Builders of industrial control cabinets need a small isolating control transformer to feed contactor coils, relays and pilot lamps from a 120 V supply. They want to stock one unit for both 12 V and 24 V jobs. The installer must be able to choose the output on site with a screwdriver and get the full rating either way.

The unit runs continuously on an earthed steel panel, in damp air up to 40 °C. The panel is already drilled for four No. 10 screws on 50.8 x 63.5 mm, and earths the unit through them. Field wires are up to 14 AWG, bare or with fork lugs. The cabinet provides the isolator, fuses and touch protection. Some buyers will add a clip-on finger guard, sold apart.

The maker is a transformer-winding shop with its own presses and moulding machines. A new mould may have at most two side actions, and bench labour is scarce.

| Target | Limit |
|---|---|
| Rating | 50 VA continuous, 50/60 Hz |
| Output at full load | 12 or 24 V, within 5% |
| Output at no load, 120 V supply | at most 110% of rated, the contactor coils' limit |
| Winding temperature rise | at most 55 K |
| Supply to load insulation | 3 kV test, at least 5 mm creepage |
| Size along the 50.8 mm hole spacing | at most 95 mm |
| Size along the 63.5 mm hole spacing | at most 85 mm |
| Height from panel | at most 75 mm |
| Mass | at most 1.3 kg |
| Each terminal screw | 100 N driver push, 0.8 N·m, 50 N wire pull |
| Hand-made electrical joints | at most 8 a unit |
| Volume | 50,000 a year |
| Factory cost | at most 14 US dollars |

**Design reasoning**

**What 50 VA at two voltages asks of the copper**

Full load is 2.08 A at 24 V or 4.17 A at 12 V. The supply winding carries about 0.5 A.

One 24 V winding with a centre tap would be simplest. At 12 V, though, half of it would carry all 4.17 A, or 5.3 A/mm² in 1 mm wire, while the other half idled. I use two equal 12 V secondaries instead. In series they give 24 V, in parallel 12 V, and all the copper works both times.

The load screws run X1, X3, X2, X4. One loose link on the middle pair gives 24 V. Two links on the outer pairs give 12 V. The load stays on the outer screws.

**A core that fits between the size and mass limits**

A toroid would leak less flux, but each of its 768 turns must be threaded through the ring. The cost aim favours a coil wound on an open bobbin and dropped onto an E core, closed by an I.

Scrapless laminations waste almost no steel. The size with a 25.4 mm tongue is 76.2 mm long. The next standard inch size up, with a 28.6 mm tongue, is 85.7 mm long and breaks the 85 mm limit. The next size down has 11.1 mm windows, too narrow for the bobbin wall and the coil below.

With 630 primary turns on a 25.5 mm stack, filled 95% with steel, the peak flux density at 50 Hz is 120 / (4.44 × 50 × 630 × 0.0006153) = 1.39 T. A 32 mm stack would bring it near 1.1 T, but adds about 190 g and passes 1.3 kg.

The sheets are 0.5 mm M400-50A, stamped and interlocked. Shallow welds close the butt joints on the two outer end faces only. The window faces stay unwelded, so no bead closes a loop round the flux.

**Sixty-nine turns, and a shared layer**

Contactor coils set the no-load ceiling at 13.2 V. Each secondary has 69 turns: 120 × 69 / 630 = 13.14 V. Seventy would give 13.33 V.

The primary is 0.45 mm wire in ten layers of 63. At a mean turn of 135 mm it is 85 m long and has 9.2 ohm. The 1 mm secondaries have about 0.25 and 0.28 ohm. At full load and 95 °C the outer one gives 13.14 − 1.29 × (0.46 + 0.58) = 11.8 V.

Three layers for each secondary would make six. The finished coil and its liner leave only 0.37 mm to the core's outer leg, and a layer takes 1.06 mm. So each secondary has two full layers of 28 turns, and the other 13 turns of each share a fifth layer.

**Keeping 120 V away from the load**

Side-by-side windings would need a partition and couple less tightly. I wind the secondaries over the primary, with three turns of polyester tape between, 0.2 mm in all. Tape alone would leave a short path round its edges, so it turns out along both flanges as cuffs. The shortest way round a cuff is (49 − 37.7) / 2 = 5.65 mm. Two turns of tape part the secondaries, and aramid liners stand between coil and outer legs.

Supply leads leave on one side and load leads on the other, all in PTFE sleeves.

**Where eight screws can go**

Terminals on top of the core would reach 65 + 10.7 = 75.7 mm before any screw head. Blocks outboard of the bobbin's lower flange would make the unit about 116 mm across. So they stand on two wings of the bobbin's upper flange, over the coil's free ends and beside the yoke.

Blocks moulded in one with the bobbin would have hollows closed off by the flange. Separate blocks are cored from below in an open-and-shut mould, and the winder gets a clear bobbin. One block serves both rows, which leaves two spare terminals on the supply side.

The bobbin is glass-filled nylon, PA6-GF30 V0, moulded with two slides. Its walls are just over 1 mm in the windows and about 3 mm under the wings. The wings are up to 2.5 mm thick inside their rims, with 6 mm ribs that also guide the blocks on. Staked studs hold each block at both ends.

**A terminal that takes the driver's torque**

Each terminal is one strip of 1 mm tinned C260 brass: pad, solder tag and anchoring leg. One soldered joint per lead gives six a unit.

At 0.8 N·m a 6-32 screw clamps with about 0.8 / (0.2 × 0.0035) = 1,140 N. The pad alone would hold 1.3 threads, so an extruded collar makes the thread 2 mm long, for 2.5 threads. The leg, 4.6 mm from the screw's axis, passes 0.8 / 0.0046 = 174 N to its slot.

The tag stands straight out while its lead is wrapped and soldered, clear of the nylon. It is then folded into a channel in the block's front.

The links are blanked from 0.8 mm brass. Their forks slide under loosened screws.

**Reaching the panel's holes**

A strap bent over the core's ends would put its feet beyond 38.1 mm from the centre, but the holes are at 31.75 mm. A flat 1.5 mm steel foot, 65 x 76.2 mm, is welded under the core and reaches them beside the stack. It is pierced and blanked in a die. Its 9.7 x 5.1 mm slots suit No. 10 screws, and one slot is kept bare for earthing.

**Bought parts and order of assembly**

Screws (6-32 x 5/16, slot and cross), solder, wire, sleeving and tape are bought.

1. Fit the terminals in the blocks and clinch their tails.
2. Wind and tape the coil on the bobbin.
3. Stake on the blocks, solder the leads and fold the tags.
4. Weld the E stack to the foot.
5. Add the liners, lower the coil over the tongue, clamp on the I stack and weld it.
6. Impregnate with varnish, the terminals and earth slot plugged, and bake.
7. Fit screws and labels, test, and pack two links.

**Check against the brief**

- Rating at both outputs: to be tested with the temperature rise. In series the secondaries carry 2.08 A at 2.65 A/mm². In parallel the inner one takes 4.17 × 0.28 / 0.53 = 2.2 A, or 2.8 A/mm². The primary carries 3.1 A/mm².
- Full-load output: met by calculation, 11.8 to 12.2 V per winding.
- No-load output: met at 13.14 V, or 109.5%. A supply above about 120.5 V exceeds 110%; this is the price of holding voltage under load, and how high the supply runs has to be asked of the buyer.
- Temperature rise: to be tested. Losses are about 8.5 W and the estimated rise is 38 K.
- Insulation: creepage met at 5.65 mm; 3 kV to be tested.
- Size: met, under 83 mm across with links fitted, 76.3 mm long and 65.3 mm high with the screws opened two turns. A screw backed right out of its thread reaches about 72 mm.
- Mass: met, 1.15 kg.
- Terminal loads: to be tested. A 50 N pull is estimated to lift a corner screw 0.6 mm, because the wing overhangs the tube. The 100 N push loads it twice as hard; the stress at the wing's root has to be worked out.
- Field wires: met. A 1.63 mm 14 AWG wire over a 0.8 mm link leaves 7.9 − 0.8 − 1.63 = 5.47 mm of screw for the 2 mm thread, and No. 6 fork lugs fit.
- Hand joints: met, six.
- Mould limit: met, two slides in the bobbin's mould and none in the block's.
- Panel holes and earthing: holes met, at 50.8 x 63.5 mm. The bare earth slot is unplated steel and can rust in damp air; it needs a protected contact. The blocks overhang the mounting screws, so a 6 mm driver must lean about 7°.
- Finger guard: ramps on the blocks' ends take it; the fit is to be tested.
- Damp air: to be tested. Epoxy varnish covers the foot, core and coil.
- Volume: to be tested in production; dies, moulds and machine winding suit 50,000 a year.
- Cost: not costed; parts, tooling and labour must be priced against the 14 dollars. Scrapless laminations, a bobbin-wound coil, one block for both rows and one-piece terminals serve it.

Two more points stay open. The primary relies on its layers nesting: square-stacked they take 4.91 mm of a 4.75 mm room, which uses up part of the 0.37 mm to spare. A trial winding must prove the fit before the bobbin's mould is cut. And the unit has no protection of its own. A short across the 12 V output draws about 13.14 / 0.243 = 54 A until the cabinet's fuse clears it; that fuse's rating is still to be worked out.

design.py (build123d, millimetres) builds the pieces and their assembly, and ends with product, the parts list, where each made piece names the folder of its shop programs. Its other words: bodies: what moves as one, the first standing still; joins: how the copies of a body hold; joints: a tree, each at 0 in the pose drawn; stops: copies that meet at the end of a range; order: each copy with the way it comes from, and how far; show: about six seconds of the product at work; stands: false if it is held, hung or bolted down; mounted: what a wall, door or bench holds; set: formed after fitting; comes_out: pulls right out; beside: lies by the product; part_of: the larger machine; in_place: wound, tied or threaded where it sits; yearly: how many are made in a year; spec: the ratings, loads, sizes and flows of such a product; tools: tool points with their payload; harnesses: wires and cables with their ends, holds and runs, cut to length.

FILE: design.py
"""Open-frame control transformer, 50 VA, 120 V to 12/24 V, 50/60 Hz."""

from math import copysign, pi, radians, tan

from build123d import *


# Ratings. Turns and wire give 1.39 T at 50 Hz, 1.16 T at 60 Hz, 2 x 13.1 V at no load and 2 x 11.9 V warm at full load
VOLT_AMPS, HERTZ = 50, 50
PRIMARY_VOLTS, PRIMARY_AMPS, PRIMARY_TURNS, PRIMARY_WIRE = 120, 0.5, 630, 0.45
SECONDARY_VOLTS, SECONDARY_AMPS, SECONDARY_TURNS, SECONDARY_WIRE = 12, 2.08, 69, 1

# Foot: mounting slots for No. 10 screws on 50.8 x 63.5
FOOT_WIDTH, FOOT_THICK, FOOT_CORNER = 65, 1.5, 0.8
MOUNT_X, MOUNT_Y, INNER_MOUNT_Y = 50.8, 63.5, 49
MOUNT_SLOT, LONG_SLOT = (9.7, 5.1), (36, 5.6)

# Core: scrapless EI 76.2, in sheets of 0.5
CORE_LENGTH, STACK, CORE_HOLE = 76.2, 25.5, 5.5
TONGUE, YOKE, WINDOW_HEIGHT = CORE_LENGTH / 3, CORE_LENGTH / 6, CORE_LENGTH / 2
E_HEIGHT = YOKE + WINDOW_HEIGHT
CORE_TOP = FOOT_THICK + E_HEIGHT + YOKE

# Bobbin
DRAFT, SHUT_OFF = 0.5, 3
SLOPE = tan(radians(DRAFT))
BORE_PLAY = 0.35  # EI bobbin: over tongue and stack at the bore's waist
TUBE = (32, 28.2, 2)  # length, width, corner radius: thin in the core's windows, thick under the wings
TUBE_HEIGHT = WINDOW_HEIGHT - 0.4
TUBE_FILLET, BORE_CHAMFER = 1, 0.4
LOWER_FLANGE, LOWER_THICK = (65.6, 49.8, 9), 1.3
COIL_HEIGHT, UPPER_THICK = 33.6, 1.5
DECK_INSET, DECK_THICK = 2.2, 1  # the upper flange is so much thicker inside its rim
RIB_CELL, RIB, RIB_HEIGHT, RIB_PLAY = (6.6, 5.2), 1.6, 7, 0.3
GROOVE = 5
LEAD_SLOT, LEAD_SLOT_X, LEAD_SLOT_Y, SLOT_CORNER = 4, 30, 16, 1.5
PRIMARY_SLOT, PRIMARY_SLOT_X = 2.4, 17.1

# Coil: the outside of each layer, which bows out where the core leaves it free and the leads rise in it
# The wire is IEC 60317 grade 1, at most 0.491 and 1.062 over the enamel; the secondaries' builds count square-stacked layers
# Primary: ten layers of 63 turns, which nest in the windows and cross on the free sides, take 31.4 x 4.5 of 33.6 x 4.75
# Secondaries: two layers of 28 turns each, and 13 turns each in the layer that they share; a layer takes 30.8 x 1.06 of 33.2 x 1.07
PRIMARY = (44.6, 37.7, 7)
INNER_SECONDARY = (50.2, 42.4, 9)  # over its two whole layers
OUTER_SECONDARY = (60.2, 49, 11.5)
LAYER, BARRIER_THICK, INTERWRAP_THICK = 1.07, 0.2, 0.1
LEAD_WAY = 1.8  # room for a sleeved lead over the layers' ends
LEAD_OUTS = {"H1": (17.7, -0.5), "H2": (21.8, 0.5), "X1": (-22.2, -LEAD_SLOT_Y), "X2": (-25.5, LEAD_WAY / 2),
             "X3": (-27, -LEAD_WAY / 2), "X4": (-28.5, LEAD_SLOT_Y)}  # where each winding's first and last layer give up their leads
WRAP_THICK, RIDGES, RIDGE, FURROW = 0.2, 10, 0.2, 0.2
LINER_THICK, LINER_REACH = 0.13, 3
LINER = (STACK + 2 * LINER_REACH, LOWER_THICK + COIL_HEIGHT)

# Terminal block: x from the coil's axis, z from the upper flange
BLOCK_BACK, BLOCK_FRONT, BLOCK_LENGTH = 13.5, 38.8, 67
BLOCK_GAP, LEDGE, BLOCK_TOP = 1.2, 9.7, 11.9
BACK_ROUND, BACK_CORNER, BACK_STEP, FRONT_ROUND = 5, 7, 0.4, 2.5
CHANNEL, CHANNEL_DEPTH = 4.6, 1.6  # at its foot
RAMP_X, RAMP_WIDTH, RAMP_HEIGHT, RAMP_OUT, RAMP_LAND = 24, 5.6, 5.8, 1.3, 0.4
WALL, WEB_LENGTH, WEB_THICK = 1.8, 14, 3
PILLAR, POCKET, LEG_BOSS, SEAT_PLAY = (7.8, 9), (6.4, 5.4), (4.8, 10), 0.1
STUDS, STUD, STUD_HOLE, STUD_TIP, STAKE, STAKE_HEIGHT = [(23, 29), (34, 28.2)], 2.5, 2.75, 0.6, 5, 1

# Terminal
TERMINAL_X, TERMINAL_PITCH, TERMINALS = 33.5, 16, 4
BRASS, PAD, PAD_WIDTH, BEND_RADIUS = 1, 6.6, 7, 0.8
TAG_WIDTH, TAG_DROP = 3.6, 7.5
NECK, NECK_DROP, WRAPS = (1.8, 3.6), 4.4, 3  # the lead is wrapped so many times round the tag's neck
LEG_DROP, TAIL = 5.5, 1.6
ARM_X = PAD / 2 + BEND_RADIUS + BRASS
STEP_X = TERMINAL_X - ARM_X
FOLD = pi / 2 * (BEND_RADIUS + BRASS / 2)  # the strip that a fold takes
TAG_ROOT = PAD / 2 + FOLD - BEND_RADIUS  # where the drops count from, on a tag that is still straight

# Link: joins two neighbouring screws
LINK_THICK, FORK, FORK_SLOT, FORK_REACH, LINK_BRIDGE, LINK_CORNER = 0.8, (7.5, 11), 3.7, 3.2, 4, 0.5

# Terminal screw: 6-32 UNC x 5/16, ASME B18.6.3
THREAD, PITCH, SCREW_LENGTH = 3.5, 0.794, 7.9
COLLAR, COLLAR_ACROSS = 1, THREAD + BRASS  # under the terminal's pad
HEAD, HEAD_HEIGHT, HEAD_EDGE = 6.85, 2.45, 0.4
DRIVE_SLOT, SLOT_DEPTH, CROSS, CROSS_DEPTH = 1, 1.1, 4, 2
OPEN_TURNS, OFF_TURNS = 2, 9  # down to the pad; up off the thread

# Labels
TOP_LABEL, SIDE_LABEL = (23.5, 75), (23.5, 63.5)
LABEL_THICK, FILM_CORNER = 0.1, 0.5

# Heights in the product
BOBBIN_Z = FOOT_THICK + YOKE
COIL_TOP = BOBBIN_Z + LOWER_THICK + COIL_HEIGHT
COIL_MIDDLE = COIL_TOP - COIL_HEIGHT / 2
BLOCK_Z = COIL_TOP + UPPER_THICK
TERMINAL_Z = BLOCK_Z + LEDGE
SECONDARY_HEIGHT = COIL_HEIGHT - 2 * BARRIER_THICK
STATIONS = [(i - (TERMINALS - 1) / 2) * TERMINAL_PITCH for i in range(TERMINALS)]

FROM_BELOW = (Align.CENTER, Align.MIN)
STANDING = (Align.CENTER, Align.CENTER, Align.MIN)
HANGING = (Align.CENTER, Align.CENTER, Align.MAX)


def make_foot():
    with BuildPart() as foot:
        with BuildSketch():
            RectangleRounded(FOOT_WIDTH, CORE_LENGTH, FOOT_CORNER)
            for span in (MOUNT_Y, INNER_MOUNT_Y):
                with GridLocations(MOUNT_X, span, 2, 2):
                    SlotOverall(*MOUNT_SLOT, mode=Mode.SUBTRACT)
            with GridLocations(MOUNT_X, 0, 2, 1):
                SlotOverall(*LONG_SLOT, rotation=90, mode=Mode.SUBTRACT)
        extrude(amount=FOOT_THICK)
    return foot.part


def make_e_stack():
    with BuildPart() as stack:
        with BuildSketch(Plane.YZ):
            Rectangle(CORE_LENGTH, E_HEIGHT, align=FROM_BELOW)
            with Locations((0, YOKE)), GridLocations(TONGUE + YOKE, 0, 2, 1):
                Rectangle(YOKE, WINDOW_HEIGHT, align=FROM_BELOW, mode=Mode.SUBTRACT)
            with Locations((0, YOKE / 2)), GridLocations(CORE_LENGTH - YOKE, 0, 2, 1):
                Circle(CORE_HOLE / 2, mode=Mode.SUBTRACT)
        extrude(amount=STACK / 2, both=True)
    return stack.part


def make_i_stack():
    with BuildPart() as stack:
        with BuildSketch(Plane.YZ):
            Rectangle(CORE_LENGTH, YOKE)
            with GridLocations(CORE_LENGTH - YOKE, 0, 2, 1):
                Circle(CORE_HOLE / 2, mode=Mode.SUBTRACT)
        extrude(amount=STACK / 2, both=True)
    return stack.part


def make_bobbin():
    upper = LOWER_THICK + COIL_HEIGHT
    deck = upper + UPPER_THICK + DECK_THICK
    with BuildPart() as bobbin:
        with BuildSketch():
            RectangleRounded(*LOWER_FLANGE)
        extrude(amount=LOWER_THICK)
        # Upper flange: a wing under each block, waisted for the core's outer legs
        # Inside its rim it is a thicker deck, which carries a driver's push and a wire's pull to the tube
        for inset, thickness in ((0, UPPER_THICK), (DECK_INSET, UPPER_THICK + DECK_THICK)):
            with BuildSketch(Plane.XY.offset(upper)) as flange:
                RectangleRounded(2 * (BLOCK_FRONT - inset), BLOCK_LENGTH - 2 * inset, FRONT_ROUND)
                Rectangle(2 * (BLOCK_BACK + inset), BLOCK_LENGTH, mode=Mode.SUBTRACT)
                fillet(flange.vertices().filter_by_position(Axis.X, -RAMP_X, RAMP_X), BACK_CORNER - inset)
                Rectangle(2 * RAMP_X, LOWER_FLANGE[1])
            extrude(amount=thickness)
        # Lead slots, open to the rim: one for the primary, three for the secondaries
        with BuildSketch(Plane.XY.offset(upper)):
            reach = 2 * (BLOCK_FRONT - LEAD_SLOT_X)
            with GridLocations(2 * BLOCK_FRONT, 0, 2, 1):
                RectangleRounded(reach, GROOVE, SLOT_CORNER)
            with Locations((-BLOCK_FRONT, 0)), GridLocations(0, 2 * LEAD_SLOT_Y, 1, 2):
                RectangleRounded(reach, LEAD_SLOT, SLOT_CORNER)
            # The primary's runs in to the tube, under the block's groove
            with Locations((BLOCK_FRONT, 0)):
                SlotOverall(2 * (BLOCK_FRONT - PRIMARY_SLOT_X), PRIMARY_SLOT)
            # Holes for the blocks' studs
            for x, y in STUDS:
                with GridLocations(2 * x, 2 * y, 2, 2):
                    Circle(STUD_HOLE / 2)
        extrude(amount=deck - upper, mode=Mode.SUBTRACT)
        rims = bobbin.edges().filter_by(Axis.Z).group_by(Axis.X)
        fillet(rims[0].sort_by(Axis.Y)[1:-1] + rims[-1].sort_by(Axis.Y)[1:-1], SLOT_CORNER)
        # Draft on the flanges' inner faces
        end = BLOCK_LENGTH / 2
        low, high = LOWER_THICK - end * SLOPE, upper + end * SLOPE
        with BuildSketch(Plane.YZ):
            Polygon((-end, low), (0, LOWER_THICK), (end, low), (end, high), (0, upper), (-end, high), align=None)
        extrude(amount=BLOCK_FRONT, both=True, mode=Mode.SUBTRACT)
        # Tube, drafted from its middle
        crown, y = TUBE[0] / 2, TUBE[1] / 2
        x = crown - y * SLOPE
        with BuildSketch() as tube:
            Polygon((crown, 0), (x, y), (-x, y), (-crown, 0), (-x, -y), (x, -y), align=None)
            rows = tube.vertices().group_by(Axis.Y)
            fillet(rows[0] + rows[-1], TUBE[2])
        extrude(amount=TUBE_HEIGHT)
        roots = bobbin.edges(Select.NEW).filter_by_position(Axis.Z, LOWER_THICK / 2, upper + UPPER_THICK / 2)
        fillet(roots, TUBE_FILLET)
        # Bore for the EI 76.2 tongue, drafted from both mouths to its waist
        mouth = BORE_PLAY + TUBE_HEIGHT * SLOPE
        with BuildSketch():
            Rectangle(STACK + mouth, TONGUE + mouth)
        bore = extrude(amount=TUBE_HEIGHT / 2, taper=DRAFT, mode=Mode.SUBTRACT)
        mirror(bore, Plane.XY.offset(TUBE_HEIGHT / 2), mode=Mode.SUBTRACT)
        chamfer(bobbin.faces().sort_by(Axis.Z)[0].inner_wires()[0].edges(), BORE_CHAMFER)
        # The tube's ends are cut down to clear the blocks; its sides rise to the yoke
        with Locations((0, 0, deck)), GridLocations(STACK + 2 * WALL, 0, 2, 1):
            Box(2 * WALL, BLOCK_LENGTH, BLOCK_GAP, align=STANDING, mode=Mode.SUBTRACT)
        # A ladder of ribs inside each half of a block stiffens the wing and guides the block on
        cells = GridLocations(0, RIB_CELL[1] + RIB, 1, 3).local_locations
        width, length = RIB_CELL[0] + 2 * RIB, len(cells) * (RIB_CELL[1] + RIB) + RIB
        with BuildSketch(Plane.XY.offset(upper + UPPER_THICK)):
            with GridLocations(2 * (BLOCK_BACK + WALL + RIB_PLAY) + width, GROOVE + 2 * (WALL + RIB_PLAY) + length, 2, 2):
                Rectangle(width, length)
                with Locations(cells):
                    Rectangle(*RIB_CELL, mode=Mode.SUBTRACT)
        extrude(amount=RIB_HEIGHT, taper=DRAFT)
    return bobbin.part


def grown(outline, build):
    return outline[0] + 2 * build, outline[1] + 2 * build, outline[2] + build


def drum(outline, height):
    """The room inside an outline, about the coil's middle."""
    with BuildPart(mode=Mode.PRIVATE) as room:
        with BuildSketch():
            RectangleRounded(*outline)
        extrude(amount=height / 2, both=True)
    return room.part


def stepped(build):
    """The room inside the inner secondary's outside, so far built up: its last layer covers the upper half only."""
    with BuildPart(mode=Mode.PRIVATE) as room:
        add(drum(grown(INNER_SECONDARY, build), SECONDARY_HEIGHT))
        with BuildSketch(Plane.XY.offset(-build)):
            RectangleRounded(*grown(INNER_SECONDARY, LAYER + build))
        extrude(amount=SECONDARY_HEIGHT / 2 + build)
    return room.part


def lead_ways():
    """Where the secondaries' sleeved leads lie, between the layers' ends and the upper cuff, which stays whole."""
    with BuildPart(mode=Mode.PRIVATE) as ways:
        with Locations([(x, y, SECONDARY_HEIGHT / 2 - LEAD_WAY) for x, y in LEAD_OUTS.values() if x < 0]):
            Box(YOKE, LEAD_WAY, 2 * LEAD_WAY, align=(Align.MAX, Align.CENTER, Align.MIN))
    return ways.part


def make_primary():
    with BuildPart() as primary:
        add(drum(PRIMARY, COIL_HEIGHT))
        add(drum(TUBE, COIL_HEIGHT), mode=Mode.SUBTRACT)
        fillet([edge for end in primary.faces().filter_by(Plane.XY) for edge in end.inner_wires()[0].edges()], TUBE_FILLET)
    return primary.part


def make_barrier():
    with BuildPart() as barrier:
        # A cuff along each flange covers the secondaries' ends: 5.5 of creepage from the primary at the least
        add(drum(OUTER_SECONDARY, COIL_HEIGHT))
        add(drum(OUTER_SECONDARY, SECONDARY_HEIGHT), mode=Mode.SUBTRACT)
        add(drum(grown(PRIMARY, BARRIER_THICK), COIL_HEIGHT))
        add(drum(PRIMARY, COIL_HEIGHT), mode=Mode.SUBTRACT)
    return barrier.part


def layer(inside, outside):
    """The room that one winding or tape fills between the cuffs."""
    with BuildPart() as ring:
        add(outside)
        add(inside, mode=Mode.SUBTRACT)
        add(lead_ways(), mode=Mode.SUBTRACT)
    return ring.part


def make_inner_secondary():
    return layer(drum(grown(PRIMARY, BARRIER_THICK), COIL_HEIGHT), stepped(0))


def make_interwrap():
    return layer(stepped(0), stepped(INTERWRAP_THICK))


def make_outer_secondary():
    return layer(stepped(INTERWRAP_THICK), drum(OUTER_SECONDARY, SECONDARY_HEIGHT))


def make_outer_wrap():
    inside, rise = OUTER_SECONDARY[0] / 2, COIL_HEIGHT / RIDGES
    with BuildPart() as wrap:
        with BuildSketch(mode=Mode.PRIVATE) as coil:
            RectangleRounded(*OUTER_SECONDARY)
        with BuildSketch(Plane.XZ):
            with Locations((inside + WRAP_THICK / 2, 0)):
                Rectangle(WRAP_THICK, COIL_HEIGHT)
            with Locations((inside + WRAP_THICK, 0)), GridLocations(0, rise, 1, RIDGES):
                Trapezoid(rise - FURROW, RIDGE, 45, rotation=-90, align=FROM_BELOW)
        sweep(path=coil.wire())
        add(lead_ways(), mode=Mode.SUBTRACT)
    return wrap.part


def post(size, x, y, foot, top, angle=DRAFT):
    """An upright bar that widens from its foot by the angle."""
    with BuildPart(mode=Mode.PRIVATE) as bar:
        with Locations((x, y, (foot + top) / 2)):
            Box(*size, top - foot)
        draft(bar.faces().sort_by(Axis.Z)[1:-1], Plane.XY.offset(foot), -angle)
    return bar.part


def channel(y):
    """The room for a tag in the block's front."""
    return post((2 * CHANNEL_DEPTH, CHANNEL), BLOCK_FRONT, y, DECK_THICK, LEDGE, SHUT_OFF)


def make_terminal_block(staked=True):
    end, depth = BLOCK_LENGTH / 2, BLOCK_FRONT - BLOCK_BACK
    skirt = Plane.XY.offset(BLOCK_GAP)

    def half(inset):
        """One half of the block, from the groove to the end; inset by the wall it is the hollow."""
        back, step, front = BLOCK_BACK + inset, RAMP_X - RAMP_WIDTH / 2 + inset, BLOCK_FRONT - inset
        near, far = GROOVE / 2 + inset, end - inset
        with BuildPart(mode=Mode.PRIVATE) as body:
            # Behind the ramp the end steps in and rounds off toward the core
            with BuildSketch(skirt) as plan:
                Polygon((back, near), (front, near), (front, far), (step, far), (step, far - BACK_STEP), (back, far - BACK_STEP), align=None)
                fillet(plan.vertices().group_by(Axis.X)[-1].sort_by(Axis.Y)[-1], FRONT_ROUND - inset)
                fillet(plan.vertices().group_by(Axis.X)[0].sort_by(Axis.Y)[-1], BACK_CORNER - inset)
            extrude(amount=BLOCK_TOP)
            draft(body.faces().sort_by(Axis.Z)[1:-1], skirt, DRAFT)
            with BuildSketch(Plane.XZ) as section:
                with Locations((back, 0)):
                    Rectangle(STEP_X - inset - back, BLOCK_TOP - inset, align=Align.MIN)
                    Rectangle(2 * depth, LEDGE - inset, align=Align.MIN)
                fillet(section.vertices().group_by(Axis.Y)[-1].sort_by(Axis.X)[0], BACK_ROUND - inset)
            extrude(amount=-BLOCK_LENGTH, mode=Mode.INTERSECT)
        return body.part

    stations = [y for y in STATIONS if y > 0]
    with BuildPart() as block:
        add(half(0))
        add(half(WALL), mode=Mode.SUBTRACT)  # cored from below
        # Web across the groove
        with Locations((BLOCK_BACK + WALL, 0, BLOCK_GAP)):
            Box(WEB_LENGTH, (GROOVE + WALL) / 2, WEB_THICK, align=Align.MIN)
        for y in stations:
            # A pillar under each screw stands on the flange
            add(post(PILLAR, TERMINAL_X, y, DECK_THICK, LEDGE - WALL))
            add(post(LEG_BOSS, STEP_X + (BRASS + WALL) / 4, y, LEDGE - LEG_DROP, LEDGE - WALL))
            # Its pocket clears the screw and the lead's wraps, and drains into the channel
            add(post(POCKET, BLOCK_FRONT - CHANNEL_DEPTH - POCKET[0] / 2, y, DECK_THICK, LEDGE - WALL, -SHUT_OFF), mode=Mode.SUBTRACT)
            add(channel(y), mode=Mode.SUBTRACT)
        # A seat for the collar and a slot for the leg key each terminal against the driver's torque
        with Locations([(TERMINAL_X, y, LEDGE) for y in stations]):
            Cylinder((COLLAR_ACROSS + SEAT_PLAY) / 2, WALL, align=HANGING, mode=Mode.SUBTRACT)
        side, foot = STEP_X + BRASS + SEAT_PLAY, LEDGE - LEG_DROP
        with BuildSketch(*[Plane.XZ.offset(-y) for y in stations]):
            Polygon((STEP_X, LEDGE), (STEP_X, foot + BEND_RADIUS), (STEP_X - BEND_RADIUS, foot), (side, foot),
                    (side, LEDGE - BEND_RADIUS), (side + BEND_RADIUS, LEDGE), align=None)
        extrude(amount=PAD_WIDTH / 2 + SEAT_PLAY, both=True, mode=Mode.SUBTRACT)
        # Ramp over which a finger cover clips
        with BuildSketch(Plane.YZ.offset(RAMP_X)):
            root, catch = end - WALL / 2, BLOCK_TOP - RAMP_HEIGHT
            Polygon((root, catch), (end + RAMP_OUT, catch), (end + RAMP_LAND, BLOCK_TOP), (root, BLOCK_TOP), align=None)
        extrude(amount=RAMP_WIDTH / 2, both=True)
        # Two studs at each end, on ribs of the end wall: a straight 7 mm horn passes the lower flange and the coil to stake them
        for x, y in STUDS:
            near, far = y - STUD_HOLE / 2, end - WALL / 2
            add(post((STUD_HOLE + SEAT_PLAY, far - near + SEAT_PLAY), x, (near + far) / 2, DECK_THICK, (BLOCK_TOP if x < STEP_X else LEDGE) - WALL))
            grip = DECK_THICK + UPPER_THICK - y * SLOPE
            with Locations((x, y, DECK_THICK)):
                if staked:  # swollen to fill its hole
                    Cylinder(STUD_HOLE / 2, grip, align=HANGING)
                    with Locations((0, 0, -grip)):
                        Cylinder(STAKE / 2, STAKE_HEIGHT, align=HANGING)
                else:
                    Cylinder(STUD / 2, (grip * STUD_HOLE ** 2 + STAKE_HEIGHT * STAKE ** 2) / STUD ** 2, align=HANGING)
            chamfer(block.edges(Select.LAST).sort_by(Axis.Z)[0], STUD_TIP)
        mirror(about=Plane.XZ)
    return block.part


def make_terminal(folded=True):
    arm, level, heel = ARM_X - BRASS / 2, BRASS / 2, -LEG_DROP - BRASS / 2
    if folded:  # the leg passes through the block, and its tail is clinched under it
        leg = [(-arm, level), (-arm, heel), (-ARM_X - BEND_RADIUS - TAIL, heel)]
        tag, neck = [(arm, level), (arm, -TAG_DROP)], Location((arm, 0, -NECK_DROP), (0, 90, 0))
    else:  # the tag stands straight out, clear of the nylon, until its lead is wrapped and soldered
        leg = [(-arm, level), (-arm, BEND_RADIUS - LEG_DROP - FOLD - TAIL)]
        tag, neck = [(TAG_ROOT + TAG_DROP, level)], Pos(TAG_ROOT + NECK_DROP, 0, level)
    with BuildPart() as terminal:
        # Pad on which the wire is clamped
        with BuildSketch() as pad:
            Rectangle(PAD, PAD_WIDTH)
            chamfer(pad.vertices().group_by(Axis.X)[-1], (PAD_WIDTH - TAG_WIDTH) / 2)
        extrude(amount=BRASS)
        for corners, width in ((leg, PAD_WIDTH), (tag, TAG_WIDTH)):
            with BuildLine(Plane.XZ):
                if len(corners) > 1:
                    FilletPolyline((0, level), *corners, radius=BEND_RADIUS + BRASS / 2)
                else:
                    Line((0, level), *corners)
            with BuildSketch(Plane.YZ):
                Rectangle(width, BRASS, align=FROM_BELOW)
            sweep()
        # Neck for the lead's wraps, which the tag's wider end keeps on
        with Locations(neck), GridLocations(0, NECK[0] + TAG_WIDTH, 1, 2):
            Box(NECK[1], TAG_WIDTH, BRASS, mode=Mode.SUBTRACT)
        # Extruded collar, tapped 6-32 UNC for two and a half threads
        Cylinder(COLLAR_ACROSS / 2, COLLAR, align=HANGING)
        Hole(THREAD / 2)
    return terminal.part


def make_solder():
    """The bead of solder over a lead's wraps."""
    with BuildPart() as solder:
        with BuildSketch(Plane.XZ):
            with GridLocations(0, NECK[1] / WRAPS, 1, WRAPS):
                Ellipse(NECK[0] / 2 + SECONDARY_WIRE, NECK[1] / WRAPS)
            Rectangle(TAG_WIDTH, NECK[1], align=(Align.MIN, Align.CENTER), mode=Mode.INTERSECT)
        revolve(axis=Axis.Z)
        Box(BRASS, *NECK, mode=Mode.SUBTRACT)
    return solder.part


def make_link():
    with BuildPart() as link:
        with BuildSketch() as outline:
            Rectangle(TERMINAL_PITCH, LINK_BRIDGE, align=FROM_BELOW)
            with GridLocations(TERMINAL_PITCH, 0, 2, 1):
                Rectangle(*FORK, align=FROM_BELOW)
                with Locations((0, FORK[1])):
                    SlotCenterToCenter(2 * FORK_REACH, FORK_SLOT, rotation=90, mode=Mode.SUBTRACT)
            rows = outline.vertices().group_by(Axis.Y)
            fillet(rows[0] + rows[1] + rows[-1], LINK_CORNER)
        extrude(amount=LINK_THICK)
    return link.part


def make_terminal_screw():
    shank, rim = THREAD / 2, HEAD / 2
    with BuildPart() as screw:
        with BuildSketch(Plane.XZ) as profile:
            with BuildLine():
                Polyline((0, HEAD_HEIGHT), (0, -SCREW_LENGTH), (shank - PITCH / 2, -SCREW_LENGTH), (shank, PITCH / 2 - SCREW_LENGTH),
                         (shank, 0), (rim, 0), (rim, 0.6 * HEAD_HEIGHT))
                TangentArc((0, HEAD_HEIGHT), (rim, 0.6 * HEAD_HEIGHT), tangent=(1, 0))
            make_face()
            fillet(profile.vertices().group_by(Axis.X)[-1].sort_by(Axis.Y)[-1], HEAD_HEIGHT / 2)
            fillet(profile.vertices().group_by(Axis.X)[-1].sort_by(Axis.Y)[0], HEAD_EDGE)
        revolve(axis=Axis.Z)
        # Slot and cross recess
        with Locations((0, 0, HEAD_HEIGHT)):
            Box(DRIVE_SLOT, HEAD, 2 * SLOT_DEPTH, mode=Mode.SUBTRACT)
        for plane in (Plane.XZ, Plane.YZ):
            with BuildSketch(plane):
                with Locations((0, HEAD_HEIGHT)):
                    Trapezoid(CROSS, CROSS_DEPTH, 60, rotation=180, align=FROM_BELOW)
            extrude(amount=DRIVE_SLOT / 2, both=True, mode=Mode.SUBTRACT)
    return screw.part


def film(size, thickness):
    with BuildPart() as sheet:
        with BuildSketch():
            RectangleRounded(*size, FILM_CORNER)
        extrude(amount=thickness)
    return sheet.part


def make_window_liner():
    return film(LINER, LINER_THICK)


def make_top_label():
    return film(TOP_LABEL, LABEL_THICK)


def make_side_label():
    return film(SIDE_LABEL, LABEL_THICK)


# The primary's row of terminals is on +x, the secondaries' on -x
SIDES = [Rot(0, 0, 0), Rot(0, 0, 180)]
SEATS = [side * Pos(TERMINAL_X, y, TERMINAL_Z) for side in SIDES for y in STATIONS]
# The one primary takes the outer screws of its row; the inner two are spare, as all voltage versions share the block
WIRED = {"H1": 1, "H2": 4, "X1": 8, "X2": 6, "X3": 7, "X4": 5}

if __name__ == "__main__":
    block, terminal, screw, liner = make_terminal_block(), make_terminal(), make_terminal_screw(), make_window_liner()
    solder, link = make_solder(), make_link()
    assembly = Compound(children=[
        Location((0, 0, 0)) * make_foot(),  # Foot-1
        Location((0, 0, FOOT_THICK)) * make_e_stack(),  # E stack-1
        Location((0, 0, CORE_TOP - YOKE / 2)) * make_i_stack(),  # I stack-1
        Location((0, 0, BOBBIN_Z)) * make_bobbin(),  # Bobbin-1
        Location((0, 0, COIL_MIDDLE)) * make_primary(),  # Primary-1
        Location((0, 0, COIL_MIDDLE)) * make_barrier(),  # Barrier-1
        Location((0, 0, COIL_MIDDLE)) * make_inner_secondary(),  # Inner secondary-1
        Location((0, 0, COIL_MIDDLE)) * make_interwrap(),  # Interwrap-1
        Location((0, 0, COIL_MIDDLE)) * make_outer_secondary(),  # Outer secondary-1
        Location((0, 0, COIL_MIDDLE)) * make_outer_wrap(),  # Outer wrap-1
        *[side * Location((0, -LOWER_FLANGE[1] / 2, (BOBBIN_Z + COIL_TOP) / 2), (90, 0, 0)) * liner for side in SIDES],  # Window liner
        *[side * Location((0, 0, BLOCK_Z)) * block for side in SIDES],  # Terminal block
        *[seat * terminal for seat in SEATS],  # Terminal
        *[SEATS[n - 1] * Location((ARM_X - BRASS / 2, 0, -NECK_DROP)) * solder for n in WIRED.values()],  # Solder
        *[seat * Location((0, 0, BRASS + OPEN_TURNS * PITCH)) * screw for seat in SEATS],  # Terminal screw
        Location((0, 0, CORE_TOP)) * make_top_label(),  # Top label-1
        Location((0, -CORE_LENGTH / 2, CORE_TOP / 2), (90, 0, 0)) * make_side_label(),  # Side label-1
        *[Location((x, CORE_LENGTH / 2 + TERMINAL_PITCH, 0), (0, 0, -90)) * link for x in (0, TERMINAL_PITCH)],  # Link
    ])

NUMBERS = range(1, len(SEATS) + 1)
UP = [0, 0, 1]
WOUND = ["Primary-1", "Barrier-1", "Inner secondary-1", "Interwrap-1", "Outer secondary-1", "Outer wrap-1"]
ROWS = {"Terminal block-1": NUMBERS[:TERMINALS], "Terminal block-2": NUMBERS[TERMINALS:]}


def lead(name, winding, length):
    """A winding's own end in a PTFE sleeve, dressed out to the rim, wrapped round a terminal's tag and soldered."""
    (x, y), seat = LEAD_OUTS[name], SEATS[WIRED[name] - 1].position
    side, across = copysign(1, x), copysign(1, seat.Y - y)
    neck = TERMINAL_Z - NECK_DROP + NECK[1] / 2  # the wraps begin next to the fold, so that folding hardly moves the lead
    if winding == "Primary-1":  # along the slot over the cuff, then in the gap under the block's front
        wire, amps, start, out = PRIMARY_WIRE, PRIMARY_AMPS, COIL_TOP, [1, 0, 1]
        level, rim = BLOCK_Z + BLOCK_GAP / 2, BLOCK_FRONT - BLOCK_GAP / 2
        way = [[x + 4, y, level], [rim - 2.5, y, level], [rim, 3 * across, level], [rim, seat.Y / 2, level],
               [BLOCK_FRONT + 1, across * LEAD_SLOT_Y, level + 1]]
    else:  # under the cuff, then up through a slot in the flange
        wire, amps, start, out = SECONDARY_WIRE, SECONDARY_AMPS, COIL_TOP - BARRIER_THICK - LEAD_WAY / 2, [-1, 0, 0]
        way = [[-LEAD_SLOT_X - 1, y, start], [-BLOCK_FRONT, y + across / 2, BLOCK_Z - wire / 2]]
    return {"name": f"Lead {name}", "after": "@row 2",
            "ends": {"coil": {"on": winding, "by": "lead", "at": [x, y, start], "out": out},
                     "tag": {"on": f"Terminal-{WIRED[name]}", "by": "solder", "out": [side / 2, -across, -1],
                             "at": [seat.X + side * (ARM_X + wire / 2), seat.Y - across * (TAG_WIDTH - wire) / 2, neck]}},
            "runs": [{"via": ["coil", length, *way, "tag"], "dressed": True}],
            "wires": [[name, "coil.1", "tag.1", f"{pi * wire ** 2 / 4:.2f} mm2 PTFE grey", amps]]}


product = {
    "name": "Industrial control transformer, 50 VA, 120 V to 12/24 V",
    "yearly": 50000,
    "pieces": {
        # The unit is impregnated after the last weld, with a flanged silicone plug masking each terminal's thread and pad
        # The plugs come out after the bake, before screws and labels go on; foot, core, coil and terminals list the varnish as a coat
        "Foot": {"folder": "foot", "material": "steel DC01", "finish": "#2b2926 epoxy"},
        "E stack": {"folder": "e_stack", "material": "electrical steel M400-50A", "finish": "#26292a epoxy"},
        "I stack": {"folder": "i_stack", "material": "electrical steel M400-50A", "finish": "#26292a epoxy"},
        "Bobbin": {"folder": "bobbin", "material": "PA6-GF30 V0", "finish": "black plastic"},
        "Primary": {"folder": "primary", "material": "copper winding", "finish": "copper"},
        "Barrier": {"folder": "barrier", "material": "insulation winding", "finish": "yellow plastic"},
        "Inner secondary": {"folder": "inner_secondary", "material": "copper winding", "finish": "copper"},
        "Interwrap": {"folder": "interwrap", "material": "insulation winding", "finish": "yellow plastic"},
        "Outer secondary": {"folder": "outer_secondary", "material": "copper winding", "finish": "copper"},
        "Outer wrap": {"folder": "outer_wrap", "material": "insulation winding", "finish": "#202127 plastic"},
        "Window liner": {"folder": "window_liner", "material": "aramid paper", "finish": "black plastic"},
        "Terminal block": {"folder": "terminal_block", "material": "PA6-GF30 V0", "finish": "black plastic", "set": True},
        "Terminal": {"folder": "terminal", "material": "brass C260", "finish": "tin", "set": True,
                     "threads": [{"male": False, "d": THREAD, "pitch": PITCH, "from": [0, 0, BRASS], "to": [0, 0, -COLLAR]}]},
        "Solder": {"bought": "lead-free solder Sn99.3Cu0.7, ISO 9453", "material": "tin", "finish": "tin", "grams": 0.2},
        "Link": {"folder": "link", "material": "brass C260", "finish": "tin"},
        "Terminal screw": {"bought": "pan head screw 6-32 UNC x 5/16, slot and cross, ASME B18.6.3", "material": "steel", "finish": "zinc steel", "grams": 1.1,
                           "threads": [{"male": True, "d": THREAD, "pitch": PITCH, "from": [0, 0, 0], "to": [0, 0, -SCREW_LENGTH]}]},
        "Top label": {"folder": "top_label", "material": "polyester film", "finish": "white plastic"},
        "Side label": {"folder": "side_label", "material": "polyester film", "finish": "white plastic"},
    },
    "bodies": {"frame": ["Foot-1"], **{f"screw {n}": [f"Terminal screw-{n}"] for n in NUMBERS}},
    "joins": [
        # Shallow TIG beads across the sheets' edges, only on the core's two outer end faces; the beads aren't drawn
        ["E stack-1", "Foot-1", "weld"],
        ["I stack-1", "E stack-1", "weld"],
        # Varnish and the tapes' adhesive
        ["Bobbin-1", "E stack-1", "glue"],
        *[[copy, "Bobbin-1", "glue"] for copy in ("Primary-1", "Barrier-1", "Outer wrap-1")],
        *[[outer, inner, "glue"] for inner, outer in zip(WOUND, WOUND[1:])],
        ["Outer secondary-1", "Barrier-1", "glue"],
        *[[f"Window liner-{n}", "Outer wrap-1", "glue"] for n in (1, 2)],
        # The studs' heads are formed ultrasonically
        *[[row, "Bobbin-1", "stake"] for row in ROWS],
        # Each terminal's tail is clinched under its block, before the block goes on
        *[[f"Terminal-{n}", row, "stake"] for row in ROWS for n in ROWS[row]],
        *[[f"Solder-{k}", f"Terminal-{n}", "solder"] for k, n in enumerate(WIRED.values(), 1)],
        # Self-adhesive
        ["Top label-1", "I stack-1", "glue"],
        *[["Side label-1", stack, "glue"] for stack in ("E stack-1", "I stack-1")],
    ],
    "joints": [{"name": f"clamp {n}", "type": "screw", "on": "frame", "moves": f"screw {n}", "at": list(seat.position), "axis": UP,
                "pitch": PITCH, "range": [-360 * OPEN_TURNS, 360 * OFF_TURNS], "comes_out": True} for n, seat in zip(NUMBERS, SEATS)],
    "stops": [{"joint": f"clamp {n}", "at": -360 * OPEN_TURNS, "between": [f"Terminal screw-{n}", f"Terminal-{n}"]} for n in NUMBERS],
    "order": [
        *[{"group": f"row {k}", "steps": [{"put": [row]}, {"put": [f"Terminal-{n}" for n in ROWS[row]], "from": UP, "travel": 15}]}
          for k, row in enumerate(ROWS, 1)],
        {"group": "coil", "steps": [
            {"put": ["Bobbin-1"]},
            *[{"put": [copy], "in_place": "wound"} for copy in WOUND],
            {"put": ["@row 1"], "from": UP, "travel": 15},
            {"put": ["@row 2"], "from": UP, "travel": 15},
            {"put": [f"Solder-{k}" for k in range(1, len(WIRED) + 1)], "in_place": "poured"},
            {"put": ["Window liner-1"], "from": [0, -1, 0], "travel": 20},
            {"put": ["Window liner-2"], "from": [0, 1, 0], "travel": 20},
        ]},
        {"put": ["Foot-1"]},
        {"put": ["E stack-1"], "from": UP, "travel": 20},
        {"put": ["@coil"], "from": UP, "travel": 50},
        {"put": ["I stack-1"], "from": UP, "travel": 25},
        {"put": [f"Terminal screw-{n}" for n in NUMBERS], "from": UP, "travel": 15},  # turned in along their threads
        {"put": ["Top label-1"], "from": UP, "travel": 10},
        {"put": ["Side label-1"], "from": [0, -1, 0], "travel": 10},
        {"put": ["Link-1", "Link-2"], "from": UP, "travel": 10},
    ],
    # Two links are packed loose. The secondaries' screws run X1, X3, X2, X4 from the front, so that they join neighbours:
    # X3 to X2 for 24 V; X1 to X3 and X2 to X4 for 12 V
    "beside": ["Link-1", "Link-2"],
    # The leads are sleeved and laid out during winding, and only dressed and soldered at this step
    "harnesses": [
        lead("H1", "Primary-1", 44), lead("H2", "Primary-1", 40),
        lead("X1", "Inner secondary-1", 26), lead("X2", "Inner secondary-1", 22),
        lead("X3", "Outer secondary-1", 20.5), lead("X4", "Outer secondary-1", 19.5),
    ],
    "part_of": "industrial control panel",
    # Open type: the panel gives fuses, isolator and touch guard, and earths the welded core through a screw in the foot's bare slot
    "stands": False,
    "mounted": ["Foot-1"],
    # The size is the unit's, over the dressed leads and without the loose links
    # The watts are volt-amperes, the frequency is 50 or 60 Hz, and ka is what a short across the 12 V output draws
    "spec": {"volts": PRIMARY_VOLTS, "amps": PRIMARY_AMPS, "watts": VOLT_AMPS, "hz": HERTZ, "ka": 0.054, "watts_lost": 8.5, "cooling": "AN",
             "ip": 0, "grams": 1150, "size": [82, 76.2, 65.5],
             "mates": [["E stack-1", "EI core 76"], ["Bobbin-1", "EI bobbin 76"], ["Foot-1", "holes 50.8 x 63.5"]],
             # A driver's push and torque on a corner screw, and the pull test of a 14 AWG field wire
             "loads": [{"on": "Terminal screw-8", "newtons": 100, "way": [0, 0, -1]}, {"joint": "clamp 8", "newton_metres": 0.8},
                       {"on": "Terminal screw-5", "newtons": 50, "way": [-1, 0, 0]}, {"on": "Terminal screw-1", "newtons": 50, "way": UP}],
             "swap": {"pull": UP, "grip": "I stack-1", "release": "four mounting screws", "live": False, "tools": True}},
    "show": [
        {"move": {f"clamp {n}": 360 * OPEN_TURNS for n in NUMBERS}, "seconds": 1.5},
        *[{"move": {f"clamp {n}": -360 * OPEN_TURNS for n in row}, "seconds": 2} for row in ROWS.values()],
        {"move": {f"clamp {n}": 0 for n in NUMBERS}, "seconds": 1},
    ],
}
